**To:** Design
**From:** Engineering manager
**Subject:** Kick-off, soft robotic hand for the grasp benches

We run grasp trials for clients and build our own test rigs. The benches need a tendon-driven soft robotic hand: a right hand with four fingers and a thumb. It handles everyday objects beside our operators, so whatever touches them must be soft.

**What it must do**
- Close each digit on its own, and stiffen each digit on its own.
- Swing the thumb a quarter turn across the palm.
- Close a digit fully in 2 s or less.
- Carry 0.2 kg at each fingertip, all five at once.

**Limits**
- Wrist to longest fingertip: 180 mm at most. Standing height with straight fingers: 330 mm at most.
- Base within 120 x 120 mm, leads aside.
- Mass: 700 g at most, since it also goes on a robot arm.
- Supply: 6 V, 106 W at most. The controller stays off the hand.
- Surroundings: dry indoor laboratory.

**What it meets**
- Bench plate and arm plate both take four M4 screws on a 64 mm square.
- Our orientation board, 10 x 10 x 3 mm, is glued to the back of each fingertip.

**Service**
Tendons wear. A technician must be able to renew one in the assembled hand, with hand tools.

**Volume, cost and making**
We need 10 hands a year. Aim for €2,500 a hand, moulds aside. Our own prototype workshop builds them. It has no money for production tooling, and one technician assembles each hand from start to finish.

## Design

**What the hand has to hold**

1. **Motions.** Five digits close, five stiffen and the thumb swings, which makes eleven independent drives. At 6 V and 106 W, each may draw 1.6 A if all stall together (11 x 1.6 x 6 = 105.6 W).

2. **Loads.** A fingertip load is 0.2 x 9.81 = 1.96 N. In a straight finger it acts 67 mm from the first finger joint and about 97 mm from a fold across the palm: 131 and 190 N·mm. As a fault load, the frame gets 140 N in one string, or 700 N from five.

**A finger that bends without pins**

3. **Silicone with notches.** Rigid phalanges in a soft skin would be stiffer, but every joint would need a pin and a return spring, fitted by one technician. I cast the digits in Shore 20A silicone instead. A digit is a 20 mm round with a flat gripping face, 17 mm deep and 80 mm long. Three 90° notches, 6 mm deep, close at 90° and leave 11 mm of silicone as the hinge, or 6 mm at the third, where the orientation board's seat cuts into the back. The palm has the same notch as a crease. Everything is cast straight, so it springs open.

4. **A column inside the silicone.** A flexor at 60 N would put 60 / 250 mm² = 0.24 MPa on a digit's section. That is about a third of such a silicone's modulus, so the finger would shorten instead of bending. The string therefore runs in 6 mm tubes that stand on one another at each notch's root, a round nose in a groove, from the holder to the fingertip. In a bent joint the nose bears on a thin lip at an estimated 17 MPa, still to be tested. That rules out PTFE, so these tubes are acetal.

5. **Stiffening.** A second tendon runs 6 mm behind the hinges and pulls against the flexor. It slides in PTFE tubes, or acetal ones in the thumb's root, and ends before the orientation board's seat, so the third joint is not stiffened.

**Eleven strong pulls from small motors**

6. **Twisted strings.** At 1 A the chosen 30:1 gearmotor gives 44 x 1/1.6 = 27.5 mN·m. On a 5 mm spool that is 27.5 / 2.5 = 11 N. Closing a finger takes an estimated 30 N, so a spool needs a much larger gear reduction, and it pulls the shaft sideways. Twisting two 0.7 mm strands puts the reduction into the string. At the end of the stroke a turn draws 1.44 mm, which gives 2π x 27.5 / 1.44 x 0.5 efficiency = 60 N. The cost aim favours this too: one small brushed gearmotor, eleven times, in place of eleven linear actuators.

7. **Length of the twist.** Three notches draw 14.0 mm, the crease 2.1 mm, and I allow 4 mm for give: 20.1 mm. The pair would coil at a lay of 45°. A 45 mm zone gets there after 18 mm. The 63 mm zone gets there after 26 mm and needs 22 turns. The motors therefore sit below the wrist, not in the 17 mm palm.

8. **Current limit.** A pair pulls hardest when little twisted. Each bridge limits its current by the encoder count: 60 N for flexors, 35 N for the others.

**The thumb's corner**

9. **A ball on the roll axis.** At full swing the thumb's flexor turns 100°, which puts 2 x 60 x sin 50° = 92 N across the corner. A bare channel would put that on the silicone hinge. An 8 mm slotted acetal ball carries it instead, on a stem that stands in the holder. The string passes close to the roll axis, so closing hardly swings the thumb.

10. **A separate thumb.** It lies across the palm and would lock a common mould. It is cast alone and glued on, placed by two 4 mm pegs.

**Holding the wrist over the motors**

11. **Four rods.** A printed tower would close off the strings. Four 4 mm stainless rods, leaning 15°, join collar and holder. The 700 N case puts 700 / 4 / cos 15° = 181 N on each. With 86 mm free they buckle at π² x 193,000 x 12.6 / 86² = about 3,200 N. A 2 mm spring pin ties each rod to the collar. Strings and hubs spin beside the operators and could catch hair or a sleeve, so a 1 mm guard encloses them from the collar to the sorter. A shell in one piece couldn't pass the finished hand, so it has two halves that come off sideways, each held to the sorter by one M3 screw. Gaps of up to 8 mm stay round the sorter, where the strands don't spin.

12. **Sorter.** A plate 7 mm below the holder leads each string's strands through two holes 4 mm apart, so the twist stays below it.

13. **Collar and clamps.** The 80 mm square collar has sixteen motor places, of which eleven are used. Ribs in the clamps reach between the gearbox plates. At 140 N they bear 140 / (2 x 0.9 x 10) = 8 MPa.

14. **Leads.** Each motor has an encoder board with a six-way latched socket that bears 1.6 A. Eight leads pass a window in the collar, with a tie behind the wall to take a pull. Three run outside and are tied to them. The laboratory is dry, so nothing is sealed.

**Making ten a year**

- **Silicone:** two moulds, hand and thumb, with two pours in each. The second pour cures onto the first, and tongues lap under a 0.6 mm skin, which gives the bond more area than a butt joint. Channels are left by pulled rods, so all are straight.
- **Collar, holder, sorter, clamps, guard:** printed ABS, which needs no tooling. Rod seats and sockets are reamed in a slanting jig.
- **Tubes:** sawn from stock. The column's hinge ends are milled, and the thumb's ball is turned from bar.
- **String hubs:** turned aluminium, tumbled to spare the strings.
- **Rods:** stainless bar, cut and chamfered.
- **Anchor wires:** 2 mm spring stainless, cut and tumbled.
- **Encoder boards:** 1 mm FR4, etched and populated.
- **Bought:** gearmotors, magnet discs, sockets, plugs, screws, nuts, inserts and pins.

**Assembly and service**

1. Fit board, magnet disc and hub to each motor, and lay the motors in their clamps.
2. Push tubes and anchor wires into the castings, then glue the thumb on.
3. Screw the sorter to the holder. Drive the front rods up through the collar, set the holder on them, then drive the back pair, which locks it.
4. Drill through collar and rods together, and fit the pins.
5. Fit the inner clamps from below, then the outer ones, and plug in the leads.
6. Stand the thumb root's two loose tubes in the holder and seat the hand. The holder's walls squeeze it by 0.4 mm a side.
7. Fold each string over its anchor wire from outside, draw it down on a leader and knot it under its hub. A worn string is renewed the same way, with the guard off.
8. Close the guard's halves round the strings and screw each to the sorter.

**Check against the brief**

- **Soft contact:** met on digits and palm, which are silicone; missed on holder, sorter, collar, clamps and guard, hard ABS beside the operators. These need a soft cover, at most 3 mm thick round the guard's foot to keep the base within 120 mm.
- **Wrist to fingertip, 180 mm:** met, 163 mm.
- **Height, 330 mm:** 295 mm as drawn, but about 320 mm with the longer twist zone that stiffening needs; to be checked once that zone's length is settled.
- **Base, 120 mm:** met, 114 mm over the guard's foot.
- **Mass, 700 g:** met as drawn, 660 g with the guard and with every print counted solid; soft cover, return spring, tape, longer rods and the guard's extra length are to be checked against the other 40 g.
- **Separate closing:** one flexor drive a digit, but not shown for the fingers, which share the palm crease: one flexor puts 60 x 2.05 = 123 N·mm on it and tips the others too. Their rear tendons could hold it, with 35 x 6 = 210 N·mm each; that control is to be worked out.
- **Separate stiffening:** missed at each third joint. In the thumb, the rear tendon also passes up to 2.5 mm in front of the roll axis, so stiffening rolls it slightly further in. Each rear tendon must run on to the fingertip, under a shallower seat, and the thumb's needs a guide on the roll axis. With the extra 6 x π/2 = 9.4 mm, and 1.5 mm for give, a finger's rear tendon draws 35 mm. That needs a twist zone some 25 mm longer, rods that lean less, since at 15° they would meet below the holder, and 0.9 mm strands, which just pass the 2 mm bores in pairs: they unwind in 28 turns, or 1.7 s, as the finger closes, where the 0.7 mm ones would take 36 turns and 2.2 s.
- **Quarter-turn swing:** the flanks allow 90°; the torque is to be tested, against the thumb's return spring too.
- **Closing in 2 s:** 22 turns at 1,000 rpm take 1.3 s unloaded, and the 26 turns of the longer twist zone 1.6 s; to be tested under load, with the longer rear tendons unwinding.
- **0.2 kg at each fingertip:** missed with the flat hand level and palm up. The long fingers put 190 N·mm each on the crease and the outer ones 162, so the four flexors would need (190 + 162) / 2 / 2.05 = 86 N on average, against 60 N, and the hand sags backward. A woven tape, glued to the gripping face after casting and taut in the flat hand, must bridge the crease and every first joint; its hold on the silicone is to be tested at over 190 / 6 = 32 N a finger. Palm down, the load folds the hand forward. A rear tendon offers 35 x 6 = 210 N·mm at the crease against 190 and the finger's own weight, but until that tendon runs on to the fingertip, the third joint has only its silicone against 1.96 x 12 = 24 N·mm; to be tested. After 2 s the bridges fall back to 0.4 A, which pulls only 2π x 11 / 1.5 x 0.5 = 23 N, or 138 N·mm at the crease, and with the 0.9 mm strands, at 2 mm a turn, 17 N or 104 N·mm; friction must be shown to hold the rest, or these drives need a brake. The thumb's load also rolls it in, with 1.96 x 87 = 171 N·mm against 35 x 1.3 = 46 from its rear tendon: missed, so it needs a return spring behind the roll hinge, for all 171 N·mm, as the guide on the roll axis takes away the tendon's arm.
- **6 V, 106 W:** met, 105.6 W even with all motors stalled and no current limit, and 0.3 W for the encoders. The controller is off the hand.
- **M4 on 64 mm:** met, four inserts in the collar.
- **Orientation board:** met as drawn, the seat on the fingertip is 12 x 17 mm and 5 mm deep; the shallower one is to be checked for room above the rear tendon's anchor.
- **Tendon renewal:** met in layout, every anchor opens outward; threading is to be tested.
- **Dry laboratory:** met, with open motors and boards.
- **€2,500:** not costed; parts and workshop hours must be priced before release. One gearmotor type and printed frame parts serve it.

**Weak spots:** The gearbox's plain bush takes the string's pull without a thrust bearing. That stays open: the gearmotor's maker must confirm 60 N along the shaft, or each hub needs such a bearing. There is no brake, only friction and a 0.4 A holding current, so a power cut could drop the object beside an operator. A 6 V battery in the controller therefore keeps up that current, 11 x 0.4 = 4.4 A at most, for five minutes (4.4 x 5 / 60 = 0.37 Ah), in which the operator takes the object away. The stop button must end every pull, so it cuts the battery off too, and a stop can still drop the object. This hazard is unsolved; can the benches have a catch tray? If the limit by count fails early in the stroke, the full current would pull a pair past 140 N: at ten turns, 2π x 44 / 0.87 x 0.5 = 159 N. A second, fixed limit of 1 A in each bridge keeps that to 159 / 1.6 = 99 N. Before the sixth turn, or about the ninth in the longer twist zone, even 1 A would pass 140 N, but for the estimated 4 mm of give, which must be measured. In the longer twist zone, where the tenth turn draws only 0.66 mm, it allows 2π x 27.5 / 0.66 x 0.5 = 131 N; as the efficiency is an estimate, this pull is to be measured against the 140 N. The bond between pours needs a pull test.

The model that follows doesn't yet have the soft cover, the thumb's return spring, the tape, the longer rear tendons with their shallower seats and thumb guide, or the longer twist zone with its rods, strands and taller guard. I hold back its release for all of them.

design.py (build123d, millimetres) builds the pieces and their assembly, and ends with product, the parts list, where each made piece names the folder of its shop programs. Its other words: bodies: what moves as one, the first standing still; joins: how the copies of a body hold; joints: a tree, each at 0 in the pose drawn; couples: gears, screws, belts and cables; cables: drawn only; order: each copy with the way it comes from, and how far; show: about six seconds of the product at work; prop: only held or worked on; yearly: how many are made in a year; spec: the ratings, loads, sizes and flows of such a product; drives: what moves each axis; tools: tool points with their payload. Part 1 of 2:

FILE: design.py
"""Soft five-digit right hand, driven by eleven twisted string pairs, holding a pen."""

from functools import cache
from math import cos, hypot, pi, radians, sin, sqrt, tan

from build123d import *


# ---------------------------------------------------------------- sizes
# Digits. All five share one section: a round with a flat gripping face toward -y.
# The silicone is two seamless bodies, hand and thumb, each cast straight in one mould on pull rods. The flat hand is free of stress:
# the flexors close it against the silicone behind each notch, it springs open when they unwind, and the rear tendons stiffen it.
# Here every other link is poured first, between formers, and the rest cures onto these in the
# same hot mould, so that each link is a piece; without the formers the two moulds give the bodies in one pour
DIGIT_D, FLAT_Y, TIP_R = 20, -7, 5
DIGIT_L, NOTCHES, DIGIT_SUNK = 80, (8, 37, 63), 1.5  # from the root; so far it runs on into the palm
NOTCH_DEPTH, NOTCH_RANGE = 6, 90
PIVOT_Y = FLAT_Y + NOTCH_DEPTH  # a notch folds about its root
LAP_SKIN, LAP_FROM, LAP_TO = 0.6, 10, 58  # two links lap under the skin, between these angles about the root
SEAT_FROM, SEAT_TO = 55, 75  # sensor seat, cut down to the middle of the rear channel
PROXIMAL_L, MIDDLE_L, TIP_L = NOTCHES[1] - NOTCHES[0], NOTCHES[2] - NOTCHES[1], DIGIT_L - NOTCHES[2]  # from notch to notch

# Liners, of PTFE tube but for the flexors' and those in the thumb's root, which are acetal; a channel is LINER_GRIP tighter than its liner
FLEXOR_Y, STIFFENER_Y = -2.5, 5
FLEXOR_LINER_D, LINER_D, THIN_LINER_D, LINER_BORE, LINER_GRIP = 6, 4, 3, 2, 0.4
FLEXOR_CHANNEL_D, CHANNEL_D, THIN_CHANNEL_D = (d - LINER_GRIP for d in (FLEXOR_LINER_D, LINER_D, THIN_LINER_D))
# A flexor's liners are mitred at each notch and stand on one another at its root, a round nose in a groove. So they form a column
# from the holder to the anchor: it takes the string's pull, the silicone doesn't shorten, and each notch folds about its root
# In a bent notch the nose bears on the groove's thin back lip, so these liners are acetal; the pivots get a trace of PTFE grease
NOSE_R, NOSE_BACK, NOSE_NECK, NOSE_RELIEF_R, NOSE_MITRE = 1, 30, 30, 0.85, 45
GROOVE_R, GROOVE_LIP, GROOVE_MITRE = 1.05, 25, 50
MITRE_LIP = 3  # from a notch's middle to where the string leaves a liner
CREASE_PLAY = 0.5  # the liners cross the crease aslant; its noses seat with the first pull
PALM_LINER_L, REAR_PALM_LINER_L, REAR_LINER_L, HINGE_LINER_L, SHORT_LINER_L = 65, 51, 13, 8, 5
REAR_GAP = 8.5  # from a notch's middle to the rear liner before it
# A flexor is folded round a wire in the slotted head of its last liner, which is bevelled away from the pad and ends short of the nose.
# The wire bears on 8 mm2 of the liner and loads no silicone
TIP_LINER_L, TIP_LINER_BEVEL, TIP_WIRE_AT, TIP_SLOT_W, TIP_SLOT_FROM = 11.5, 2, 9, 1.6, 6.5
# A rear or roll tendon's wire crosses a wide liner, with 1 mm on each side for a strand. Wire and shoulder bear on 34 mm2 of silicone:
# 1 MPa at these drives' limit. Each anchor opens outward, so a string is renewed in the finished hand
ANCHOR_LINER_D, ANCHOR_LINER_BORE, ANCHOR_LINER_L, ANCHOR_SHOULDER = 6, 4, 8, 2
ANCHOR_SOCKET_D, ANCHOR_SOCKET_L = 4.2, 3.2  # for the end of the last short liner
ANCHOR_D, ANCHOR_HOLE_D, ANCHOR_L, ANCHOR_AT = 2, 1.3, 16, 5.5  # ANCHOR_AT: along its liner
STRING_D, STRING_FORK = 0.7, 7  # STRING_FORK: the length in which the strands part, at the lay that is drawn
STRING_LAY = 8

BEND = {"little": 38, "ring": 48, "middle": 50, "index": 42, "thumb": 46}
CREASE_BEND, ROLL = 26, 63

# Palm
WRIST_Z, WRIST_W, PALM_LEAN, CREASE_Z = 132, 65, 10, 61
PALM_H = CREASE_Z + 2.5  # above this the outer fingers form the palm's edges
PALM_T = DIGIT_D / 2 - FLAT_Y
# each finger: x of its line at the wrist, height of its root, fan angle
FINGERS = {"little": (-16, 71, -15), "ring": (-6, 83, -5), "middle": (6, 83, 5), "index": (16, 71, 15)}
FAN_FOCUS = 62  # the fingers' lines meet so far below the wrist
PEG_D, PEG_H, PEG_PLAY, PEGS = 4, 2.5, 0.2, [(9, 7), (21, 16)]  # on the palm's face; they place the thumb root

# Thumb
THUMB_RISE, THUMB_TURN = 32, 35  # above the level; gripping face turned about the thumb's own line
ROLL_X, ROLL_Y, ROLL_LEAN, ROLL_RANGE = 35, -15, 15, 90
WEB_D, WEB_H, WEB_Z, WEB_BAND = 10, 23, 13, 4  # the roll hinge; WEB_Z: its middle, up the roll axis
ROOT_FLANK, THENAR_FLANK = 30, 60  # the two flanks of the 90 degree roll notch
THUMB_AT, THENAR_L = (4, -6, 13.5), 21  # where the thumb's line begins, from the roll axis; from there to the first notch
HEEL_W, HEEL_H, HEEL_R, HEEL_L, HEEL_BLEND = 21, 24, 6, 11, 5
ROOT_X, ROOT_NOSE_X, ROOT_DEPTH, ROOT_NOSE_R = 2, 9, 16, 9
ROOT_CREST = [(ROOT_X, 11), (15, 17), (26, 26)]  # x and height of the root's hollow top
# The flexor turns its corner inside a slotted ball on the roll axis. The ball's stem stands on the holder and the thenar's liner sits on
# the greased ball, so the column takes the corner's side load, and the string passes within 1.5 mm of the axis
BALL_D, BALL_Z, BALL_ROOM, STEM_D, STEM_L, STEM_RISE = 8, 14, 0.15, 5, 24.5, 39  # BALL_Z: up the roll axis; STEM_RISE: above the level
BALL_SLOT_W, BALL_SLOT_BACK, BALL_SLOT_FALL, BALL_SLOT_ROLL = 1.9, 2, 25, 72  # the slot's floor falls outward, and faces the thenar's liner at that roll
BALL_LIP_R, BALL_LIP_W, BALL_LIP_AT = 1, 1.8, 2.5  # the string turns on a round lip, which runs out so far along the slot's floor
BALL_SEAT_D, BALL_SEAT_ANGLE, BALL_SEAT_CHAMFER = 4.7, 120, 0.5
# Rear and roll tendon turn a corner as they leave the root. Their liners stand in stepped sockets of the holder, which takes that load
ROOT_LINER_L, ROOT_SOCKET_D = 11.5, 4.2
SLANT_IN = 0.6  # a slanting liner ends that much short of its mouth
# The rear tendon runs free across the same pocket, from mouth to mouth. They lie behind the roll axis, so that its arm is 1.3 mm
# backward in the flat hand, and 1.4 mm forward in this pose
REAR_CROSSING_Y, REAR_CROSSING_Z = 1.3, 6.5
POCKET_FROM, POCKET_BACK = 5, 2.6  # the pocket in the roll hinge opens into the notch
LAP_LAND_AT, LAP_LAND_L = (-1, 1), 6  # the feather edge between the flexor's channel and the first lap is cut back
ROLL_IN_ROOT, ROLL_IN_THENAR = (7, 9), (6, 11)  # the roll tendon's mouths: out along each flank, and up the roll axis
ROLL_ANCHOR_SWING, ROLL_ANCHOR_DIP = 15, 20  # its anchor runs toward the back and down, and opens under the heel
ROLL_ANCHOR_IN, ROLL_WIRE_TURN = 1, 75  # from the flank to its liner; its wire lies across the heel

# Holder and sorter
HOLDER_FLOOR, HOLDER_WALL, HOLDER_D = 8, 3, 24
HOLDER_FRONT_H, HOLDER_BACK_H, HOLDER_CORNER_R, HOLDER_SHOULDER_R = 10, 21, 4, 7  # heights above the floor
HOLDER_GRIP, HOLDER_HOLE_D = 0.4, 3  # the cup squeezes the palm all round
FOOT_PLAY = 0.6  # each flexor's column stands in a pocket of the floor
HOLDER_Z = WRIST_Z - HOLDER_FLOOR
TWIST_ZONE, SORTER_T, SORTER_W, SORTER_LEG = 65, 11, 58, 6
SORTER_LOBE, SORTER_LOBE_R = (11, -13), 11
SORTER_HOLE_D, SORTER_PAIR, STRING_FLARE = 2, 4, 0.5
THUMB_PAIRS = {"flexor": (6.5, -13), "stiffener": (16, -13), "roll": (11, -19)}
LEG_SCREW_X, LEG_SCREW_D, LEG_SCREW_L, LEG_SCREW_SINK, LEG_PILOT_D = 25.5, 2.2, 13, 2.6, 1.75

# Collar and rods
COLLAR_W, COLLAR_H, COLLAR_WALL, COLLAR_R, COLLAR_CHAMFER, COLLAR_EDGE = 80, 41, 10, 10, 6.5, 0.8
LEAD_GATE_W, LEAD_GATE_H = 24, 6  # arches for the leads in the left and back walls
LEAD_EXIT, LEAD_EXIT_Y, LEAD_EXIT_Z = 11, 17, 8  # the leads leave by a window in the right wall
COLLAR_POCKET, COLLAR_POCKET_DEPTH = (48, 5), 16  # three walls are hollow from below
# Four M4 heat-set inserts in the underside bolt the hand to a bench or an arm's plate. Loose, it stands with up to 0.6 kg at its fingertips
MOUNT_PITCH, MOUNT_D, MOUNT_INSERT_D, MOUNT_INSERT_L, MOUNT_DEPTH = 64, 4, 5, 8, 11
ROD_D, ROD_L, ROD_X, ROD_LEAN, ROD_FOOT_Z, ROD_CHAMFER = 4, 133, 30, 15, 0.6, 0.4
# A rod (h9) slides through its reamed seat in the collar (H7), and is pressed to the floor of the holder's blind socket.
# A spring pin takes the strings' pull, deep in the seat, where their side pull hardly bends the rod. Its hole is drilled from outside through
# collar and rod together, once the frame stands, and runs right through the corner, so that a punch drives the pin out
ROD_SEAT_D, ROD_SOCKET_D, ROD_LEAD_IN = 4, 3.93, 0.5
PIN_D, PIN_BORE, PIN_L, PIN_AT, PIN_IN = 2, 1.2, 14, 26, 6.5  # PIN_AT: from the rod's foot; PIN_IN: its outer end, from the rod's axis
ROD_SLOT_W, ROD_SLOT_H = 3, 14  # where a seat breaks out of the wall, its feather edges are cut back
SORTER_Z = COLLAR_H + TWIST_ZONE

# Guard, in two halves round hubs and strings, from the collar's top to the sorter; its outlines are width, depth and corner
GUARD_T, GUARD_H, GUARD_FOOT, GUARD_TOP = 1, TWIST_ZONE + 10, (114, 114, 40), (68, 52, 8)
GUARD_GATE, GUARD_ARM_W, GUARD_ARM_L = 72, 26, 52  # its floor is open over the collar's room and the outer motors
GUARD_SLOT_W, GUARD_LOBE_W = 26.4, 32  # its roof is open round the sorter's plate and lobe
GUARD_SCREW_Z, GUARD_SEAT_T, GUARD_BOSS, GUARD_HEAD_D = 4, 2, 10, 6.4  # GUARD_SCREW_Z: above the sorter's underside

# Motor clamps
CLAMP_W, CLAMP_D, CLAMP_H, EAR_T, EAR_W = 31, 13, 23, 3.6, 8
SCREW_X, SCREW_PITCH, SCREW_TOP, SCREW_D, SCREW_HOLE_D = 18, 7.2, 4.3, 3, 3.4
SIDE_SCREW_L, THROUGH_SCREW_L, INSERT_D, INSERT_L = 8, 22, 4, 4
NUT_AF, NUT_HEX_H, NUT_H, NUT_PLAY, NUT_WALL = 5.5, 2.4, 4, 0.1, 1.5  # nylon-insert nuts, in pockets of the inner clamps
MOTOR_PITCH = 13.5
POCKET_PLAY, RIB_DEPTH = 0.2, 1.1

# Micro metal gearmotor, N20 frame; z = 0 is the gearbox's face
MOTOR_W, MOTOR_T, GEARBOX_L, CAN_L, PLATE_T = 12, 10, 9, 15, 0.8
MID_PLATE_Z, POST_AT, POST_D = -5.8, (3.6, -3), 2.4
FACE_HOLE_X, FACE_HOLE_D, BUSH_D, BUSH_H = 4.5, 1.6, 3.9, 0.6
SHAFT_D, SHAFT_FLAT, SHAFT_L, ROTOR_D, REAR_SHAFT_L = 3, 2.5, 9.3, 1, 4.5
SHAFT_IN, PINION_D = 3, 3  # inside the gearbox
BOSS_D, BOSS_H, TAB_X, TAB_W, TAB_T, TAB_L = 5, 1.2, 3.5, 1.5, 0.3, 2.6
POST_SCREW_SINK, POST_SCREW_CROSS = 0.3, (1.4, 0.4)
AXLE_AT, AXLE_D, AXLE_SINK = (2.9, 2.7), 1, 0.3  # the two gear axles; their ends show in the face
CAN_CRIMP = (2.6, 1.5, 0.5)  # the can is folded into two notches of its end cap
CAN_DIMPLE, CAN_DIMPLE_PITCH, CAN_DIMPLE_DEPTH = (5, 0.8), 4, 0.3  # two in each flat; they hold the magnets
GEAR_RATIO, STALL_NM, SHAFT_RPM = 29.86, 0.044, 1000
CAN_END = -GEARBOX_L - CAN_L

# String hub
HUB_D, HUB_T, HUB_Z, HUB_BORE, HUB_EDGE = 10, 4.8, 4, 3.02, 0.3
HUB_NECK_D, HUB_NECK_L = 5, 2.5
EYE_X, EYE_D, EYE_FLARE_D, SET_SCREW_D, SET_SCREW_L = 3.3, 1.2, 1.8, 2.5, 3

# Encoder: a board on the motor's tabs, parts downward; Molex Pico-Clasp socket, six ways at 1.0, which bears the stall current
BOARD_T, BOARD_BACK, BOARD_FRONT, BOARD_HOLE_D, TAB_SLOT = 1, 4.8, 8, 1.6, (0.6, 1.8)
MAGNET_D, MAGNET_T, MAGNET_BORE, MAGNET_GAP = 7.6, 2, 0.98, 2
SOCKET_Y, SOCKET, SOCKET_KEY = 5.75, (8, 3, 4.7), (4.5, 1.5)
PLUG, PLUG_IN, PLUG_GRIP = (9, 3, 2), 3, 0.04
WIRE_D, WIRE_PITCH, SLEEVE_D = 0.9, 1, 11
BOARD_Z = CAN_END - BOSS_H

# Pen
PEN_AT, PEN_SLOPE, PEN_DRAW = (-61, -66.5, 194), 3.5, 180  # its point; drawn that far, it clears the open thumb
PEN_CONE_L, PEN_GRIP_L, PEN_BARREL_L, PEN_CAP_L, PEN_BUTTON_L, PEN_CLIP_L = 12, 36, 62, 21, 14, 51
PEN_D, PEN_GRIP_D, PEN_CORE_D, PEN_CLIP_TURN = 10.4, 11.2, 6, 25
PEN_RINGS, PEN_RING_PITCH, PEN_RING_DEPTH = 6, 2, 0.4  # on the barrel, next to the grip

UP = (Align.CENTER, Align.CENTER, Align.MIN)
DOWN = (Align.CENTER, Align.CENTER, Align.MAX)


# ---------------------------------------------------------------- lines and sections
def finger_line(finger, along=0.0):
    """A place on a finger's line in the straight hand, from its root."""
    x, root, fan = FINGERS[finger]
    return Pos(x + root * tan(radians(fan)), 0, root) * Rot(0, fan, 0) * Pos(0, 0, along)


def palm_channel(finger, y, z):
    """Where a finger's channel crosses height z of the straight palm."""
    x, _, fan = FINGERS[finger] if finger else (0, 0, 0)
    return Pos(x + z * tan(radians(fan)), y, z) * Rot(0, fan, 0)


def fold(bend):
    """A link that has turned so far about the root of its notch."""
    return Pos(0, PIVOT_Y, 0) * Rot(bend, 0, 0) * Pos(0, -PIVOT_Y, 0)


def line(start, end):
    """A place at the start, with z toward the end."""
    return Plane(start.position, z_dir=end.position - start.position).location


def rod_line(x_side, y_side):
    """A rod's foot, with z along the rod."""
    foot_y = ROD_X + (COLLAR_H - ROD_FOOT_Z) * tan(radians(ROD_LEAN))
    return Pos(x_side * ROD_X, y_side * foot_y, ROD_FOOT_Z) * Rot(y_side * ROD_LEAN, 0, 0)


def along_rod(z):
    return (z - ROD_FOOT_Z) / cos(radians(ROD_LEAN))


def rod_y(z):
    return ROD_X - (z - COLLAR_H) * tan(radians(ROD_LEAN))


def on_flank(side, flank, out, z=0.0):
    """A place on a flank of the roll notch, so far out from the hinge; the flanks begin a quarter turn apart."""
    corner = Rot(0, 0, side * ROLL_RANGE / 2) * Pos(0, -WEB_D / 2, z)
    return Pos(corner.position + Vector(side * cos(radians(flank)), -sin(radians(flank))) * out)


CORNERS = [(y, x) for y in (-1, 1) for x in (-1, 1)]
RODS = [rod_line(x, y) * Rot(0, 0, 90 * y - 45 * x * y) for y, x in CORNERS]  # x points out through the collar's corner
PALM_Y = -(DIGIT_D / 2 + FLAT_Y) / 2  # the palm stands centred over the collar
ACROSS_ROD = Pos(0, 0, PIN_AT) * Rot(0, 90, 0)
PINS = [rod * ACROSS_ROD * Pos(0, 0, PIN_IN) for rod in RODS]
ROLL_AXIS = Pos(ROLL_X, ROLL_Y, 0) * Rot(0, -ROLL_LEAN, 0)  # from the middle of the wrist face
THUMB_LINE = Pos(THUMB_AT) * Rot(0, 90 - THUMB_RISE + ROLL_LEAN, 0) * Rot(0, 0, -THUMB_TURN)
THUMB_NOTCH = THUMB_LINE * Pos(0, 0, THENAR_L)
FIRST_NOTCHES = {finger: finger_line(finger, NOTCHES[0]) for finger in FINGERS}
ON_FLEXOR, STIFFENER_MOUTH = Pos(0, FLEXOR_Y, 0), Pos(0, STIFFENER_Y, -REAR_GAP)
FEET = {finger: palm_channel(finger, FLEXOR_Y, CREASE_Z) * Pos(0, 0, -PALM_LINER_L) for finger in FINGERS}
# The thumb's flexor: up the stem to the ball, and from the ball through the thenar
ON_BALL = Pos(0, 0, BALL_Z)
THENAR_FLEXOR = line(ON_BALL, THUMB_NOTCH * ON_FLEXOR)
THENAR_FLEXOR_L = ((THUMB_NOTCH * ON_FLEXOR).position - THENAR_FLEXOR.position).length
THENAR_GROOVE = THENAR_FLEXOR.inverse() * THUMB_NOTCH * ON_FLEXOR
STEM = Plane((ROLL_AXIS * THENAR_FLEXOR).position, z_dir=(cos(radians(STEM_RISE)), 0, sin(radians(STEM_RISE))))
BALL = Plane(STEM.origin, z_dir=STEM.z_dir,
             x_dir=Plane(ROLL_AXIS * Rot(0, 0, -BALL_SLOT_ROLL) * THENAR_FLEXOR).z_dir.project_to_plane(STEM)).location  # x: along the slot
STEM_FOOT = STEM.location * Pos(0, 0, -STEM_L)
# Its other two tendons, each from its mouth at the roll notch: down through root and holder to the sorter, and up through the thenar
REAR_MOUTHS = [Pos(side * sqrt((WEB_D / 2) ** 2 - REAR_CROSSING_Y**2), REAR_CROSSING_Y, REAR_CROSSING_Z) for side in (-1, 1)]
ROOT_MOUTHS = {"stiffener": REAR_MOUTHS[0], "roll": on_flank(-1, ROOT_FLANK, *ROLL_IN_ROOT)}
OVER_SORTER = {tendon: Pos(*pair, SORTER_Z + SORTER_T - WRIST_Z) for tendon, pair in THUMB_PAIRS.items()}
ROOT_CHANNELS = {tendon: line(ROLL_AXIS * mouth, OVER_SORTER[tendon]) for tendon, mouth in ROOT_MOUTHS.items()}
THENAR_STIFFENER = line(REAR_MOUTHS[1], THUMB_NOTCH * STIFFENER_MOUTH)
# The anchors of rear and roll tendons, each from where its channel's last short liner begins
MIDDLE_ANCHOR = Pos(0, STIFFENER_Y, SEAT_FROM - NOTCHES[1] - ANCHOR_LINER_L - ANCHOR_SHOULDER)
ROLL_ANCHOR = (on_flank(1, THENAR_FLANK, *ROLL_IN_THENAR) * Rot(0, 0, ROLL_ANCHOR_SWING) * Rot(0, 90 + ROLL_ANCHOR_DIP, 0)
               * Pos(0, 0, ROLL_ANCHOR_IN) * Rot(0, 0, ROLL_WIRE_TURN))
ON_SHOULDER, ACROSS_LINER, ACROSS_TIP_LINER = Pos(0, 0, ANCHOR_SHOULDER), *(Pos(0, 0, z) * Rot(0, 90, 0) for z in (ANCHOR_AT, TIP_WIRE_AT))
# Along a digit, from its first notch
ON_NOTCHES = [Pos(0, 0, notch - NOTCHES[0]) for notch in NOTCHES]
DIGIT_WIRES = [ON_NOTCHES[1] * MIDDLE_ANCHOR * ON_SHOULDER * ACROSS_LINER, ON_NOTCHES[2] * ON_FLEXOR * ACROSS_TIP_LINER]
ON_CREASE, FOCUS = Pos(0, 0, CREASE_Z), Pos(0, 0, -FAN_FOCUS)
ON_PEGS = [Pos(x, FLAT_Y, z) * Rot(90, 0, 0) for x, z in PEGS]
HOLDER_HOLES = {(finger, tendon): (FINGERS[finger][0], PALM_Y + y)
                for finger in FINGERS for tendon, y in (("flexor", FLEXOR_Y), ("stiffener", STIFFENER_Y))}
SORTER_PAIRS = HOLDER_HOLES | {("thumb", tendon): at for tendon, at in THUMB_PAIRS.items()}
EAR_HOLES = [(side * SCREW_X, -SCREW_TOP - row * SCREW_PITCH) for side in (-1, 1) for row in range(3)]


def digit_section(width=DIGIT_D):
    """A digit's section; with a width, the palm's, which has the same edges."""
    with BuildSketch() as section:
        SlotOverall(width, DIGIT_D) if width > DIGIT_D else Circle(DIGIT_D / 2)
        with Locations((0, FLAT_Y)):
            Rectangle(2 * width, DIGIT_D, align=(Align.CENTER, Align.MAX), mode=Mode.SUBTRACT)
    return section.sketch


def palm_width(z):
    return WRIST_W + 2 * z * tan(radians(PALM_LEAN))


def notch_section():
    """The vee of a notch, seen along x."""
    lip = DIGIT_D / 2 * tan(radians(NOTCH_RANGE / 2))
    with BuildSketch(Plane.YZ) as notch:
        Polygon((PIVOT_Y, 0), (PIVOT_Y - DIGIT_D / 2, lip), (PIVOT_Y - DIGIT_D / 2, -lip), align=None)
    return notch.sketch


def roll_notch(side, flank):
    """All that lies beyond one rim of the roll hinge and its flank, seen along the roll axis."""
    far, rim = 3 * DIGIT_D, side * WEB_BAND / 2
    inner, lip = (on_flank(side, flank, out).position for out in (-WEB_D / 4, far))
    outline = [(rim, far), (rim, 0), (inner.X, inner.Y), (lip.X, lip.Y), (-side * far, lip.Y), (-side * far, far)]
    with BuildSketch() as notch:
        Polygon(*outline[::side], align=None)
    return notch.sketch


def root_plan():
    """The thumb root's footprint, which the holder's lobe repeats."""
    back, front = -PALM_T / 2, -PALM_T / 2 - ROOT_DEPTH
    edge = palm_width(-HOLDER_FLOOR) / 2 + HOLDER_WALL
    with BuildSketch() as plan:
        Polygon((ROOT_X, back), (ROOT_NOSE_X - 3, front), (edge - ROOT_NOSE_X, front), (edge, -HOLDER_D / 2), (edge, back), align=None)
        fillet(plan.vertices().group_by(Axis.Y)[0], ROOT_NOSE_R)
    return plan.sketch


# ---------------------------------------------------------------- silicone
# A blank is a body as its mould's halves form it; rods and cores leave its channels.
@cache
def digit_blank():
    """A straight digit; z = 0 is its first notch."""
    with BuildPart() as digit:
        with Locations((0, 0, DIGIT_L - NOTCHES[0])):
            Cylinder(DIGIT_D / 2, DIGIT_L + DIGIT_SUNK, align=DOWN)
        fillet(digit.edges().sort_by(Axis.Z)[-1], TIP_R)
        with BuildSketch(Plane.YZ) as side:
            with Locations((FLAT_Y, -NOTCHES[0] - DIGIT_SUNK)):
                Rectangle(DIGIT_D, DIGIT_L + DIGIT_SUNK + 0.2, align=Align.MIN)
            fillet(side.vertices().group_by(Axis.Y)[-1].sort_by(Axis.X)[0], TIP_R)
        extrude(amount=DIGIT_D, both=True, mode=Mode.INTERSECT)
        with Locations((0, STIFFENER_Y, SEAT_FROM - NOTCHES[0])):
            Box(DIGIT_D, DIGIT_D, SEAT_TO - SEAT_FROM, align=(Align.CENTER, Align.MIN, Align.MIN), mode=Mode.SUBTRACT)
        for notch in ON_NOTCHES:
            extrude(notch * notch_section(), amount=DIGIT_D, both=True, mode=Mode.SUBTRACT)
    return digit.part


def tip_bevel():
    """What the bevel takes from the head of a fingertip's liner."""
    with BuildPart() as bevel:
        with Locations(Pos(0, -FLEXOR_LINER_D / 2, TIP_LINER_L - TIP_LINER_BEVEL) * Rot(45, 0, 0)):
            Box(2 * FLEXOR_LINER_D, 2 * FLEXOR_LINER_D, FLEXOR_LINER_D, align=UP)
    return bevel.part


def flexor_rod(before, beyond=0):
    """A flexor's channel, from so far before the first notch to so far beyond the tip; it narrows over the last liner."""
    with BuildPart() as rod:
        with Locations(ON_FLEXOR * Pos(0, 0, -before)):
            Cylinder(FLEXOR_CHANNEL_D / 2, before + PROXIMAL_L + MIDDLE_L + TIP_LINER_L, align=UP)
        add(ON_NOTCHES[2] * ON_FLEXOR * tip_bevel(), mode=Mode.SUBTRACT)
        with Locations(ON_NOTCHES[2] * ON_FLEXOR):
            Cylinder(CHANNEL_D / 2, TIP_L + 1 + beyond, align=UP)
    return rod.part


def rear_rod(before, beyond=0):
    with BuildPart() as rod:
        with Locations((0, STIFFENER_Y, -before)):
            Cylinder(CHANNEL_D / 2, before + DIGIT_L - NOTCHES[0] + 1 + beyond, align=UP)
    return rod.part


def anchor_seat(length):
    """The seat of an anchor's liner, from its shoulder."""
    with BuildPart() as seat:
        with Locations(ON_SHOULDER):
            Cylinder((ANCHOR_LINER_D - LINER_GRIP) / 2, length, align=UP)
    return seat.part


def digit_cores(flexor_before, rear_before):
    """A digit's two channels, the seat of its rear anchor and the holes for its two wires."""
    with BuildPart() as cores:
        add([flexor_rod(flexor_before), rear_rod(rear_before), ON_NOTCHES[1] * MIDDLE_ANCHOR * anchor_seat(ANCHOR_LINER_L)])
        with Locations(DIGIT_WIRES):
            Cylinder(ANCHOR_HOLE_D / 2, DIGIT_D + 1)
    return cores.part


@cache
def digit_casting():
    with BuildPart() as digit:
        add(digit_blank())
        add(digit_cores(DIGIT_L, DIGIT_L), mode=Mode.SUBTRACT)
    return digit.part


@cache
def hand_blank():
    """The palm with its four straight fingers."""
    steps = [(finger_line(finger) * Pos(side * (DIGIT_D + 1) / 2, 0, 0)).position for finger in FINGERS for side in (-1, 1)]
    # The little and the index finger run on down to the palm, and form its round edges
    left, right = ([finger_line(finger, along).position for along in (-DIGIT_D, 0)] for finger in ("little", "index"))
    with BuildPart() as hand:
        with BuildSketch(Plane.XZ.offset(-FLAT_Y)):
            Polygon(*[(p.X, p.Z) for p in (*left, *steps[1:-1], *right[::-1])][::-1], align=None)
        extrude(amount=-PALM_T)
        for finger in ("little", "index"):
            extrude(finger_line(finger) * digit_section(), amount=-DIGIT_D)
        with Locations(list(FIRST_NOTCHES.values())):
            add(digit_blank())
        split(bisect_by=Plane.XY.offset(PALM_H))
        loft([Pos(0, 0, z) * digit_section(palm_width(z)) for z in (0, PALM_H)])
        extrude(ON_CREASE * notch_section(), amount=WRIST_W, both=True, mode=Mode.SUBTRACT)
        with Locations(ON_PEGS):
            Cylinder(PEG_D / 2, PEG_H, align=UP)
    return hand.part


@cache
def hand_casting():
    """Two channels a finger, and a spare one up the middle of the palm."""
    with BuildPart() as hand:
        add(hand_blank())
        for finger, notch in FIRST_NOTCHES.items():
            reach = (notch.position - FEET[finger].position).length
            add(notch * digit_cores(reach, reach), mode=Mode.SUBTRACT)
        with Locations(ON_FLEXOR):
            Hole(CHANNEL_D / 2)
    return hand.part


@cache
def beyond_notch(kind="knuckle"):
    """All of a body that lies beyond a notch, with the tongue that laps back under the skin of the link before it."""
    width = palm_width(CREASE_Z - NOTCH_DEPTH) if kind == "crease" else DIGIT_D
    back = (STIFFENER_Y if kind == "tip" else DIGIT_D / 2) - LAP_SKIN
    with BuildPart() as beyond:
        with BuildSketch(Plane(fold(LAP_FROM))) as tongue:
            SlotOverall(width - 2 * LAP_SKIN, DIGIT_D - 2 * LAP_SKIN) if kind == "crease" else Circle(DIGIT_D / 2 - LAP_SKIN)
            with Locations((0, PIVOT_Y)):
                Rectangle(width, back - PIVOT_Y, align=(Align.CENTER, Align.MIN), mode=Mode.INTERSECT)
        revolve(axis=Axis((0, PIVOT_Y, 0), (-1, 0, 0)), revolution_arc=LAP_FROM + LAP_TO)
        with BuildSketch(Plane.YZ):
            rim = PIVOT_Y + DIGIT_D, DIGIT_D * tan(radians(LAP_FROM))
            Polygon((-DIGIT_D, 0), (PIVOT_Y, 0), rim, (rim[0], 2 * DIGIT_L), (-DIGIT_D, 2 * DIGIT_L), align=None)
        extrude(amount=width if kind == "crease" else DIGIT_D / 2 + 0.2, both=True)
    return beyond.part


def make_palm():
    """Up to its crease. The origin is the focus of the fingers' lines, so that these keep their places as the silicone shrinks."""
    with BuildPart() as palm:
        with Locations(FOCUS.inverse()):
            add(hand_casting())
            add(ON_CREASE * beyond_notch("crease"), mode=Mode.SUBTRACT)
    return palm.part


def make_knuckle_bar():
    """The palm above its crease, with the stubs of the four fingers; it has the palm's origin."""
    with BuildPart() as bar:
        with Locations(FOCUS.inverse()):
            add(hand_casting())
            add(ON_CREASE * beyond_notch("crease"), mode=Mode.INTERSECT)
            for notch in FIRST_NOTCHES.values():
                add(notch * beyond_notch(), mode=Mode.SUBTRACT)
    return bar.part


def make_proximal_phalanx():
    with BuildPart() as phalanx:
        add(digit_casting())
        add(beyond_notch(), mode=Mode.INTERSECT)
        add(Pos(0, 0, PROXIMAL_L) * beyond_notch(), mode=Mode.SUBTRACT)
    return phalanx.part


def make_middle_phalanx():
    with BuildPart() as phalanx:
        add(ON_NOTCHES[1].inverse() * digit_casting())
        add(beyond_notch(), mode=Mode.INTERSECT)
        add(Pos(0, 0, MIDDLE_L) * beyond_notch("tip"), mode=Mode.SUBTRACT)
    return phalanx.part


def make_fingertip():
    with BuildPart() as tip:
        add(ON_NOTCHES[2].inverse() * digit_casting())
        add(beyond_notch("tip"), mode=Mode.INTERSECT)
    return tip.part


def roll_hinge():
    with BuildPart() as hinge:
        with Locations((0, 0, WEB_Z)):
            Cylinder(WEB_D / 2, WEB_H)
    return hinge.part


def roll_pocket():
    """The room for the ball and the rear tendon; the hinge stays whole above, below and behind it."""
    top = BALL_Z + BALL_D / 2 + 2 * BALL_ROOM
    with BuildPart() as pocket:
        with Locations((0, POCKET_BACK, POCKET_FROM)):
            Box(WEB_D + 2 * BALL_ROOM, WEB_D, top - POCKET_FROM, align=(Align.CENTER, Align.MAX, Align.MIN))
        with Locations(ON_BALL):
            Sphere(BALL_D / 2 + BALL_ROOM)
    return pocket.part


@cache
def root_blank():
    crest_x, crest_z = ROOT_CREST[-1]
    with BuildPart() as root:
        extrude(root_plan(), amount=crest_z)
        with BuildSketch(Plane.XZ):
            with BuildLine():
                ThreePointArc(*ROOT_CREST)
                Polyline(ROOT_CREST[-1], (0, crest_z), (0, ROOT_CREST[0][1]), ROOT_CREST[0])
            make_face()
        extrude(amount=WRIST_W, mode=Mode.SUBTRACT)
        extrude(ROLL_AXIS * roll_notch(-1, ROOT_FLANK), amount=WRIST_W, both=True, mode=Mode.SUBTRACT)
        add(ROLL_AXIS * roll_hinge(), mode=Mode.SUBTRACT)
        with Locations([Pos(0, PALM_Y, 0) * peg for peg in ON_PEGS]):
            Cylinder((PEG_D + PEG_PLAY) / 2, PEG_H + PEG_PLAY, align=UP, mode=Mode.SUBTRACT)
    return root.part


# The root's channels, each from inside the roll notch downward, with its diameter
ROOT_RODS = [(STEM.location * Rot(180, 0, 0), STEM_D - LINER_GRIP), *[(channel * Pos(0, 0, -3), CHANNEL_D) for channel in ROOT_CHANNELS.values()]]


def make_thumb_root():
    """Bonded to the palm's face, on its two pegs; it leads the thumb's three tendons to the holder. Its origin is the ball's centre."""
    with BuildPart() as root:
        add((ROLL_AXIS * ON_BALL).inverse() * root_blank())
        for rod, d in ROOT_RODS:
            with Locations((ROLL_AXIS * ON_BALL).inverse() * rod):
                Cylinder(d / 2, WRIST_W, align=UP, mode=Mode.SUBTRACT)
    return root.part


@cache
def thumb_blank():
    """From the roll hinge to the tip: a square heel that flows into the digit's round."""
    upright = THUMB_LINE * Rot(0, 0, THUMB_TURN)
    with BuildPart() as thumb:
        with BuildSketch(Plane(upright * Pos(0, 0, HEEL_L))) as heel:
            RectangleRounded(HEEL_H, HEEL_W, HEEL_R)
        with BuildSketch(Plane(upright * Pos(0, 0, HEEL_L + HEEL_BLEND))):
            RectangleRounded(DIGIT_D + 0.4, DIGIT_D + 0.4, DIGIT_D / 2)
        loft()
        extrude(heel.sketch, amount=-2 * HEEL_L)
        with Locations(THUMB_NOTCH * Pos(0, FLAT_Y, 0)):
            Box(WRIST_W, DIGIT_D, 2 * WRIST_W, align=(Align.CENTER, Align.MAX, Align.CENTER), mode=Mode.SUBTRACT)
        extrude(THUMB_NOTCH * notch_section(), amount=DIGIT_D, both=True, mode=Mode.SUBTRACT)
        add(THUMB_NOTCH * digit_blank())
        extrude(roll_notch(1, THENAR_FLANK), amount=WRIST_W, both=True, mode=Mode.SUBTRACT)
        add(roll_hinge())
        add(roll_pocket(), mode=Mode.SUBTRACT)
    return thumb.part


# The thenar's cores: where each begins, its diameter and its length
THENAR_RODS = [(THENAR_FLEXOR, FLEXOR_CHANNEL_D, THENAR_FLEXOR_L),
               (THUMB_NOTCH * Pos(*LAP_LAND_AT, -LAP_LAND_L), CHANNEL_D, LAP_LAND_L - 1),
               (THENAR_STIFFENER * Pos(0, 0, -1.5), THIN_CHANNEL_D, THENAR_L - REAR_GAP + 4),
               (ROLL_ANCHOR * Pos(0, 0, -SHORT_LINER_L), CHANNEL_D, SHORT_LINER_L + ANCHOR_SHOULDER),
               (ROLL_ANCHOR * ON_SHOULDER, ANCHOR_LINER_D - LINER_GRIP, DIGIT_D),
               (ROLL_ANCHOR * ON_SHOULDER * ACROSS_LINER * Pos(0, 0, -DIGIT_D), ANCHOR_HOLE_D, 2 * DIGIT_D)]


@cache
def thumb_casting():
    with BuildPart() as thumb:
        add(thumb_blank())
        add(THUMB_NOTCH * digit_cores(0.5, REAR_GAP), mode=Mode.SUBTRACT)
        for rod, d, length in THENAR_RODS:
            with Locations(rod):
                Cylinder(d / 2, length, align=UP, mode=Mode.SUBTRACT)
    return thumb.part


def make_thenar():
    """The roll hinge and the heel, up to the thumb's first notch; it has the root's origin."""
    with BuildPart() as thenar:
        with Locations(ON_BALL.inverse()):
            add(thumb_casting())
            add(THUMB_NOTCH * beyond_notch(), mode=Mode.SUBTRACT)
    return thenar.part


# ---------------------------------------------------------------- liners and anchors
def make_liner(d, bore, length):
    with BuildPart() as liner:
        Cylinder(d / 2, length, align=UP)
        Hole(bore / 2)
    return liner.part


HEEL_Y = PIVOT_Y - FLEXOR_Y  # nose and groove lie so far behind a liner's axis


def nose_outline():
    """A flexor liner's near end, as y and z, from its back to its front."""
    with BuildLine() as outline:
        nose = CenterArc((HEEL_Y, 0), NOSE_R, -NOSE_BACK, NOSE_BACK - 180 - NOSE_NECK)
        Line(nose @ 0 - (nose % 0) * FLEXOR_LINER_D / 2, nose @ 0)
        relief = JernArc(nose @ 1, nose % 1, NOSE_RELIEF_R, NOSE_NECK + 90 - NOSE_MITRE)
        Line(relief @ 1, relief @ 1 + (relief % 1) * (FLEXOR_LINER_D + 2))
    return outline.line


def groove_outline():
    """Its far end, likewise."""
    with BuildLine() as outline:
        groove = CenterArc((HEEL_Y, 0), GROOVE_R, -GROOVE_LIP, GROOVE_LIP + GROOVE_MITRE - 180)
        Line(groove @ 0 + Vector(FLEXOR_LINER_D / 2, 0), groove @ 0)
        PolarLine(groove @ 1, FLEXOR_LINER_D + 3, 180 + GROOVE_MITRE)
    return outline.line


def liner_end(outline, way):
    """What an outline cuts from a liner; the liner's end lies toward way."""
    ends = outline.vertices().sort_by(Axis.X)
    with BuildPart() as scrap:
        with BuildSketch(Plane.YZ):
            with BuildLine():
                add(outline)
                Polyline(ends[0], (ends[0].X, way * FLEXOR_LINER_D), (ends[-1].X, way * FLEXOR_LINER_D), ends[-1])
            make_face()
        extrude(amount=FLEXOR_LINER_D, both=True)
    return scrap.part


def make_flexor_liner(length, nose=True):
    """From the root of one notch to that of the next; a palm's liner has a square foot."""
    with BuildPart() as liner:
        add(Pos(0, 0, -2 * NOSE_R * nose) * make_liner(FLEXOR_LINER_D, LINER_BORE, length + 2 * NOSE_R * nose))
        if nose:
            add(liner_end(nose_outline(), -1), mode=Mode.SUBTRACT)
        add(Pos(0, 0, length) * liner_end(groove_outline(), 1), mode=Mode.SUBTRACT)
    return liner.part


def make_tip_liner():
    """The head of a flexor's column; the strands pass the wire in its slot."""
    with BuildPart() as liner:
        add(Pos(0, 0, -2 * NOSE_R) * make_liner(FLEXOR_LINER_D, LINER_BORE, TIP_LINER_L + 2 * NOSE_R))
        add([liner_end(nose_outline(), -1), tip_bevel()], mode=Mode.SUBTRACT)
        with Locations((0, 0, TIP_SLOT_FROM)):
            Box(TIP_SLOT_W, 2 * FLEXOR_LINER_D, TIP_LINER_L, align=UP, mode=Mode.SUBTRACT)
        with Locations(ACROSS_TIP_LINER):
            Hole(ANCHOR_D / 2)
    return liner.part


SEAT_APEX = (BALL_D / 2 + 0.02) / sin(radians(BALL_SEAT_ANGLE / 2))  # from the ball's centre
SEAT_RIM = SEAT_APEX - BALL_SEAT_D / 2 / tan(radians(BALL_SEAT_ANGLE / 2))


def make_thumb_liner():
    """Through the thenar, from its seat on the ball to the thumb's first notch; z = 0 is the ball's centre."""
    with BuildPart() as liner:
        add(Pos(0, 0, SEAT_RIM) * make_liner(FLEXOR_LINER_D, LINER_BORE, THENAR_FLEXOR_L + 1 - SEAT_RIM))
        chamfer(liner.edges().group_by(Axis.Z)[0].sort_by(SortBy.RADIUS)[-1], BALL_SEAT_CHAMFER)
        with Locations((0, 0, SEAT_RIM)):
            Cone(BALL_SEAT_D / 2, 0, SEAT_APEX - SEAT_RIM, align=UP, mode=Mode.SUBTRACT)
        add(THENAR_GROOVE * liner_end(groove_outline(), 1), mode=Mode.SUBTRACT)
    return liner.part


def make_web_liner():
    """The ball on the roll axis, and its stem."""
    with BuildPart() as liner:
        Sphere(BALL_D / 2, rotation=(0, 0, 180))
        Cylinder(STEM_D / 2, STEM_L, align=DOWN, rotation=(0, 0, 180))
        Hole(LINER_BORE / 2)
        with BuildSketch(Plane(Rot(0, BALL_SLOT_FALL, 0))):
            with Locations((BALL_D / 2 - BALL_SLOT_BACK, 0)):
                SlotOverall(BALL_D, BALL_SLOT_W)
        extrude(amount=BALL_D, mode=Mode.SUBTRACT)
        lip = Rot(0, BALL_SLOT_FALL, 0) * Pos(BALL_LIP_AT - BALL_LIP_W / 2, 0, -BALL_LIP_R)
        for turn in map(radians, range(0, 91, 15)):
            with BuildSketch(Plane(lip * Pos(-BALL_LIP_R * sin(turn), 0, BALL_LIP_R * cos(turn)))):
                Circle(BALL_LIP_W / 2)
        loft(mode=Mode.SUBTRACT)
    return liner.part


def make_anchor_liner():
    """It takes the end of the last short liner, and its bore lets the string round the wire."""
    with BuildPart() as liner:
        add(make_liner(ANCHOR_LINER_D, ANCHOR_LINER_BORE, ANCHOR_LINER_L))
        Cylinder(ANCHOR_SOCKET_D / 2, ANCHOR_SOCKET_L, align=UP, mode=Mode.SUBTRACT)
        with Locations(ACROSS_LINER):
            Hole(ANCHOR_D / 2)
    return liner.part


def make_anchor_wire():
    with BuildPart() as wire:
        Cylinder(ANCHOR_D / 2, ANCHOR_L)
    return wire.part


# ---------------------------------------------------------------- frame
def foot_pocket(foot, d):
    """Takes the slanting foot of a flexor's column from above; its floor lies square to the liner."""
    axis = Plane(foot).z_dir
    run = -foot.position.Z * axis.X / axis.Z  # from the foot to where the liner leaves the holder
    with BuildPart() as pocket:
        with BuildSketch():
            with Locations((foot.position.X + run / 2, foot.position.Y)):
                SlotOverall(d / axis.Z + abs(run) + FOOT_PLAY, d + FOOT_PLAY)
        extrude(amount=-HOLDER_FLOOR)
        with Locations(foot):
            Cylinder(d / 2 + FOOT_PLAY, 4 * d, align=UP, mode=Mode.INTERSECT)
    return pocket.part


def make_holder():
    """The cup for the wrist; z = 0 is its floor."""
    side = palm_width(HOLDER_BACK_H) / 2 + HOLDER_WALL
    cup = {z: offset(digit_section(palm_width(z)), -HOLDER_GRIP) for z in (0, HOLDER_BACK_H + 1)}
    with BuildPart() as holder:
        for z in (-HOLDER_FLOOR, HOLDER_BACK_H):
            with BuildSketch(Plane.XY.offset(z)) as outline:
                Rectangle(palm_width(z) + 2 * HOLDER_WALL, HOLDER_D)
                fillet(outline.vertices().group_by(Axis.Y)[-1], HOLDER_CORNER_R)
        loft()
        # The side walls fall toward the front in round shoulders
        with BuildSketch(Plane.YZ) as shoulder:
            with Locations((-HOLDER_D / 2, HOLDER_BACK_H)):
                Rectangle(HOLDER_D, HOLDER_BACK_H + HOLDER_FLOOR, align=(Align.MIN, Align.MAX))
            fillet(shoulder.vertices().group_by(Axis.Y)[-1].sort_by(Axis.X)[0], HOLDER_SHOULDER_R)
        extrude(amount=side + 1, both=True, mode=Mode.INTERSECT)
        # Low front wall
        with BuildSketch(Plane.XZ) as window:
            with Locations((0, HOLDER_FRONT_H)):
                Rectangle(palm_width(HOLDER_FRONT_H) + 1, HOLDER_BACK_H, align=(Align.CENTER, Align.MIN))
            fillet(window.vertices().group_by(Axis.Y)[0], HOLDER_CORNER_R)
        extrude(amount=HOLDER_D, mode=Mode.SUBTRACT)
        # Lobe under the thumb, blended into the front wall
        extrude(root_plan(), amount=-HOLDER_FLOOR)
        with BuildSketch(Plane.XY.offset(-HOLDER_FLOOR)):
            with BuildLine():
                start, lip = (ROOT_X - HOLDER_CORNER_R, -HOLDER_D / 2), (ROOT_X + 2.5, -HOLDER_D / 2 - HOLDER_CORNER_R)
                TangentArc(start, lip, tangent=(1, 0))
                Polyline(lip, (lip[0], 1 - HOLDER_D / 2), (start[0], 1 - HOLDER_D / 2), start)
            make_face()
        extrude(amount=HOLDER_FLOOR + HOLDER_FRONT_H)
        # The wall is cut down to the floor for the thumb
        with BuildSketch(Plane.YZ.offset(ROOT_X)):
            with BuildLine():
                FilletPolyline((0, 0), (0, HOLDER_BACK_H + 0.5), (HOLDER_D / 2, HOLDER_BACK_H + 0.5), radius=HOLDER_SHOULDER_R)
                Polyline((HOLDER_D / 2, HOLDER_BACK_H + 0.5), (HOLDER_D / 2, side), (-HOLDER_D, side), (-HOLDER_D, 0), (0, 0))
            make_face()
        extrude(amount=side, mode=Mode.SUBTRACT)
        loft([Pos(0, PALM_Y, z) * section for z, section in cup.items()], mode=Mode.SUBTRACT)
        for face in (Plane.XY, -Plane.XY.offset(-HOLDER_FLOOR)):
            with Locations([Pos(x, y) * face.location for x, y in HOLDER_HOLES.values()]):
                CounterSinkHole(HOLDER_HOLE_D / 2, HOLDER_HOLE_D / 2 + STRING_FLARE, HOLDER_FLOOR, 90)
        with Locations(list(ROOT_CHANNELS.values())):
            Hole(HOLDER_HOLE_D / 2)
            Cylinder(ROOT_SOCKET_D / 2, SLANT_IN + ROOT_LINER_L, align=UP, mode=Mode.SUBTRACT)
        add([foot_pocket(Pos(0, PALM_Y, 0) * foot, FLEXOR_LINER_D) for foot in FEET.values()], mode=Mode.SUBTRACT)
        add(foot_pocket(STEM_FOOT, STEM_D), mode=Mode.SUBTRACT)
        with Locations(line(STEM_FOOT, OVER_SORTER["flexor"])):
            Hole(HOLDER_HOLE_D / 2)
        with Locations((-LEG_SCREW_X, 0), (LEG_SCREW_X, 0)):
            CounterBoreHole(LEG_SCREW_D / 2 + 0.2, LEG_SCREW_D + 0.2, LEG_SCREW_SINK, HOLDER_FLOOR)
        with Locations([Pos(0, 0, -WRIST_Z) * rod for rod in RODS]):
            Cylinder(ROD_SOCKET_D / 2, ROD_L, align=UP, mode=Mode.SUBTRACT)
            with Locations((0, 0, along_rod(HOLDER_Z) - 2 * ROD_LEAD_IN)):
                Cone(ROD_SOCKET_D / 2 + 2 * ROD_LEAD_IN, ROD_SOCKET_D / 2 - ROD_LEAD_IN, 6 * ROD_LEAD_IN, align=UP, mode=Mode.SUBTRACT)
    return holder.part


def make_sorter():
    """Keeps the two strands of each string apart, so that the twist stays below it; its corners sit on the rods."""
    height = HOLDER_Z - SORTER_Z
    with BuildPart() as sorter:
        with BuildSketch(Plane.YZ):
            Trapezoid(2 * rod_y(SORTER_Z), height, 90 - ROD_LEAN, align=(Align.CENTER, Align.MIN))
        extrude(amount=SORTER_W / 2, both=True)
        with Locations((0, 0, SORTER_T)):
            Box(SORTER_W - 2 * SORTER_LEG, COLLAR_W, height, align=UP, mode=Mode.SUBTRACT)
        with BuildSketch() as plan:
            Rectangle(2 * ROD_X - ROD_D - 2, 2 * rod_y(SORTER_Z))
            with Locations(SORTER_LOBE):
                Circle(SORTER_LOBE_R)
            fillet(plan.vertices().sort_by_distance(SORTER_LOBE)[:2], HOLDER_CORNER_R)
        extrude(amount=SORTER_T)
        with Locations([Pos(0, 0, -SORTER_Z) * rod for rod in RODS]):
            Cylinder(ROD_D / 2 + 0.1, ROD_L, align=UP, mode=Mode.SUBTRACT)
        for face in (Plane.XY.offset(SORTER_T), -Plane.XY):
            with Locations([Pos(x, y) * face.location for x, y in SORTER_PAIRS.values()]):
                with GridLocations(SORTER_PAIR, 0, 2, 1):
                    CounterSinkHole(SORTER_HOLE_D / 2, SORTER_HOLE_D / 2 + STRING_FLARE, SORTER_T, 90)
        with Locations((-LEG_SCREW_X, 0, height), (LEG_SCREW_X, 0, height)):
            Hole(LEG_PILOT_D / 2, LEG_SCREW_L - 3)
        with Locations([Pos(0, 0, -SORTER_Z) * seat for seat in GUARD_SEATS]):
            Hole(INSERT_D / 2, SIDE_SCREW_L - 1)
    return sorter.part


def guard_form(inset=0.0):
    """The guard's tapering form; z = 0 is the collar's top."""
    with BuildPart() as form:
        for z, (width, depth, corner) in ((0, GUARD_FOOT), (GUARD_H, GUARD_TOP)):
            with BuildSketch(Plane.XY.offset(z)):
                RectangleRounded(width - 2 * inset, depth - 2 * inset, corner - inset)
        loft()
    return form.part


def make_guard(side):
    """One half of the guard; it comes on from its own side, so floor and roof leave that way free."""
    seats = [Pos(0, 0, -COLLAR_H) * seat for seat in GUARD_SEATS]
    with BuildPart() as room:
        add(guard_form(GUARD_T))
        with Locations((0, 0, GUARD_T)):
            Box(GUARD_FOOT[0], GUARD_FOOT[1], GUARD_H - 2 * GUARD_T, align=UP, mode=Mode.INTERSECT)
        with Locations(seats):
            Box(GUARD_BOSS, GUARD_BOSS, COLLAR_W / 2, align=UP, mode=Mode.SUBTRACT)
    with BuildPart() as guard:
        add(guard_form())
        add(room.part, mode=Mode.SUBTRACT)
        # The front wall has one outer motor, so the floor closes the empty place beside it
        with BuildSketch():
            Rectangle(GUARD_GATE, GUARD_GATE)
            Rectangle(2 * GUARD_ARM_L, GUARD_ARM_W)
            Rectangle(GUARD_ARM_W, GUARD_ARM_L, align=(Align.CENTER, Align.MIN))
            Rectangle(GUARD_ARM_W / 2, GUARD_ARM_L, align=(Align.MIN, Align.MAX))
        extrude(amount=2 * GUARD_T, mode=Mode.SUBTRACT)
        with BuildSketch(Plane.XY.offset(GUARD_H)):
            Rectangle(GUARD_TOP[0] - 2 * GUARD_T, GUARD_SLOT_W)
            with Locations((SORTER_LOBE[0], 0)):
                Rectangle(GUARD_LOBE_W, GUARD_TOP[1] / 2 - GUARD_T, align=(Align.CENTER, Align.MAX))
        extrude(amount=-GUARD_T, mode=Mode.SUBTRACT)
        with Locations([seat * Pos(0, 0, GUARD_SEAT_T) for seat in seats]):
            Cylinder(SCREW_HOLE_D / 2, 3 * GUARD_SEAT_T, mode=Mode.SUBTRACT)
            Cylinder(GUARD_HEAD_D / 2, GUARD_BOSS, align=UP, mode=Mode.SUBTRACT)
        split(bisect_by=Plane.YZ if side > 0 else -Plane.YZ)
    return guard.part


def make_rod():
    with BuildPart() as rod:
        Cylinder(ROD_D / 2, ROD_L, align=UP)
        chamfer(rod.edges().filter_by(GeomType.CIRCLE), ROD_CHAMFER)
        with Locations(ACROSS_ROD):
            Hole(PIN_D / 2)
    return rod.part


WALLS = {"front": 0, "right": 90, "back": 180, "left": 270}


def wall_face(wall, inner=False):
    """The middle of a wall's top edge, with -y pointing off the wall."""
    outer = Rot(0, 0, WALLS[wall]) * Pos(0, -COLLAR_W / 2, COLLAR_H)
    return outer * Pos(0, COLLAR_WALL, 0) * Rot(0, 0, 180) if inner else outer


BOLTED = [Pos(x, -EAR_T, z) * Rot(90, 0, 0) for k, (x, z) in enumerate(EAR_HOLES) if k % 3 != 1]  # the middle holes stay empty
INSERTS = [wall_face(wall) * hole * Pos(0, 0, -EAR_T) for wall in ("left", "right") for hole in BOLTED]
MOUNTS = [Pos(x * MOUNT_PITCH / 2, y * MOUNT_PITCH / 2, 0) * Rot(180, 0, 0) for y, x in CORNERS]
# On the sorter's left and right side, with z outward: the inserts for the guard, and its screws' heads
GUARD_SEATS = [Pos(side * SORTER_W / 2, 0, SORTER_Z + GUARD_SCREW_Z) * Rot(0, 90 * side, 0) for side in (-1, 1)]
GUARD_BOLTS = [seat * Pos(0, 0, GUARD_SEAT_T) for seat in GUARD_SEATS]

def make_collar():
    """Sixteen motor places: two outside and two inside each wall."""
    with BuildPart() as collar:
        with BuildSketch():
            RectangleRounded(COLLAR_W, COLLAR_W, COLLAR_R)
        extrude(amount=COLLAR_H)
        chamfer(collar.edges().group_by(Axis.Z)[-1], COLLAR_EDGE)
        with BuildSketch() as room:
            Rectangle(COLLAR_W - 2 * COLLAR_WALL, COLLAR_W - 2 * COLLAR_WALL)
            chamfer(room.vertices(), COLLAR_CHAMFER)
            fillet(room.vertices(), COLLAR_CHAMFER / 3)
        extrude(amount=COLLAR_H, mode=Mode.SUBTRACT)
        for wall in WALLS:
            with Locations([wall_face(wall) * Pos(x, 0, z) * Rot(90, 0, 0) for x, z in EAR_HOLES]):
                Hole(SCREW_HOLE_D / 2, COLLAR_WALL)
        # Front and back are bolted through to the inner clamps; the side walls take heat-set inserts
        with Locations(INSERTS):
            Hole(INSERT_D / 2, INSERT_L + 1)
        for wall in ("left", "back"):
            with BuildSketch(Plane(wall_face(wall) * Pos(0, 0, -COLLAR_H) * Rot(90, 0, 0))):
                RectangleRounded(LEAD_GATE_W, 2 * LEAD_GATE_H, LEAD_GATE_H / 2)
            extrude(amount=-COLLAR_WALL, mode=Mode.SUBTRACT)
        with BuildSketch():
            with Locations([Rot(0, 0, WALLS[wall]) * Pos(0, (COLLAR_WALL - COLLAR_W) / 2) for wall in ("front", "back", "left")]):
                SlotOverall(*COLLAR_POCKET)
        extrude(amount=COLLAR_POCKET_DEPTH, mode=Mode.SUBTRACT)
        with BuildSketch(Plane.YZ.offset(COLLAR_W / 2)):
            with Locations((LEAD_EXIT_Y, LEAD_EXIT_Z)):
                RegularPolygon(LEAD_EXIT / 2, 8, major_radius=False, rotation=22.5)
        extrude(amount=-COLLAR_WALL, mode=Mode.SUBTRACT)
        with Locations(RODS):
            Cylinder(ROD_SEAT_D / 2, ROD_L, mode=Mode.SUBTRACT)
        with Locations([rod * ACROSS_ROD for rod in RODS]):
            Cylinder(PIN_D / 2, 2 * PIN_L, mode=Mode.SUBTRACT)
        with Locations(MOUNTS):
            Hole(MOUNT_INSERT_D / 2, MOUNT_DEPTH)
        with GridLocations(2 * ROD_X, COLLAR_W, 2, 2):
            Box(ROD_SLOT_W, ROD_D, ROD_SLOT_H, align=UP, mode=Mode.SUBTRACT)
    return collar.part


def make_motor_clamp():
    """Holds two motors to a wall; its ribs reach between their gearbox plates and take the strings' pull."""
    rib_top, rib_bottom = -PLATE_T - POCKET_PLAY, MID_PLATE_Z + PLATE_T + POCKET_PLAY
    with BuildPart() as clamp:
        Box(CLAMP_W, CLAMP_D, CLAMP_H, align=(Align.CENTER, Align.MAX, Align.MAX))
        with BuildSketch(Plane.XZ):
            with Locations((0, -CLAMP_H / 2)):
                RectangleRounded(2 * SCREW_X + EAR_W, CLAMP_H, EAR_W / 2)
        extrude(amount=EAR_T)
        with BuildSketch(Plane.XZ):
            with GridLocations(MOTOR_PITCH, 0, 2, 1):
                Rectangle(MOTOR_W + 2 * POCKET_PLAY, 2 * CLAMP_H)
            with Locations([(side * MOTOR_PITCH / 2 + wall * (MOTOR_W / 2 + POCKET_PLAY), rib_top) for side in (-1, 1) for wall in (-1, 1)]):
                Rectangle(2 * RIB_DEPTH, rib_top - rib_bottom, align=(Align.CENTER, Align.MAX), mode=Mode.SUBTRACT)
        extrude(amount=MOTOR_T, mode=Mode.SUBTRACT)
        with BuildSketch(Plane.XZ):
            with Locations(EAR_HOLES):
                Circle(SCREW_HOLE_D / 2)
        extrude(amount=EAR_T, mode=Mode.SUBTRACT)
        # Flutes pass the screws' heads
        with BuildSketch(Plane.XZ.offset(EAR_T)):
            with Locations(EAR_HOLES):
                RegularPolygon(NUT_AF / 2 + POCKET_PLAY, 6, major_radius=False, rotation=30)
        extrude(amount=CLAMP_D, mode=Mode.SUBTRACT)
    return clamp.part
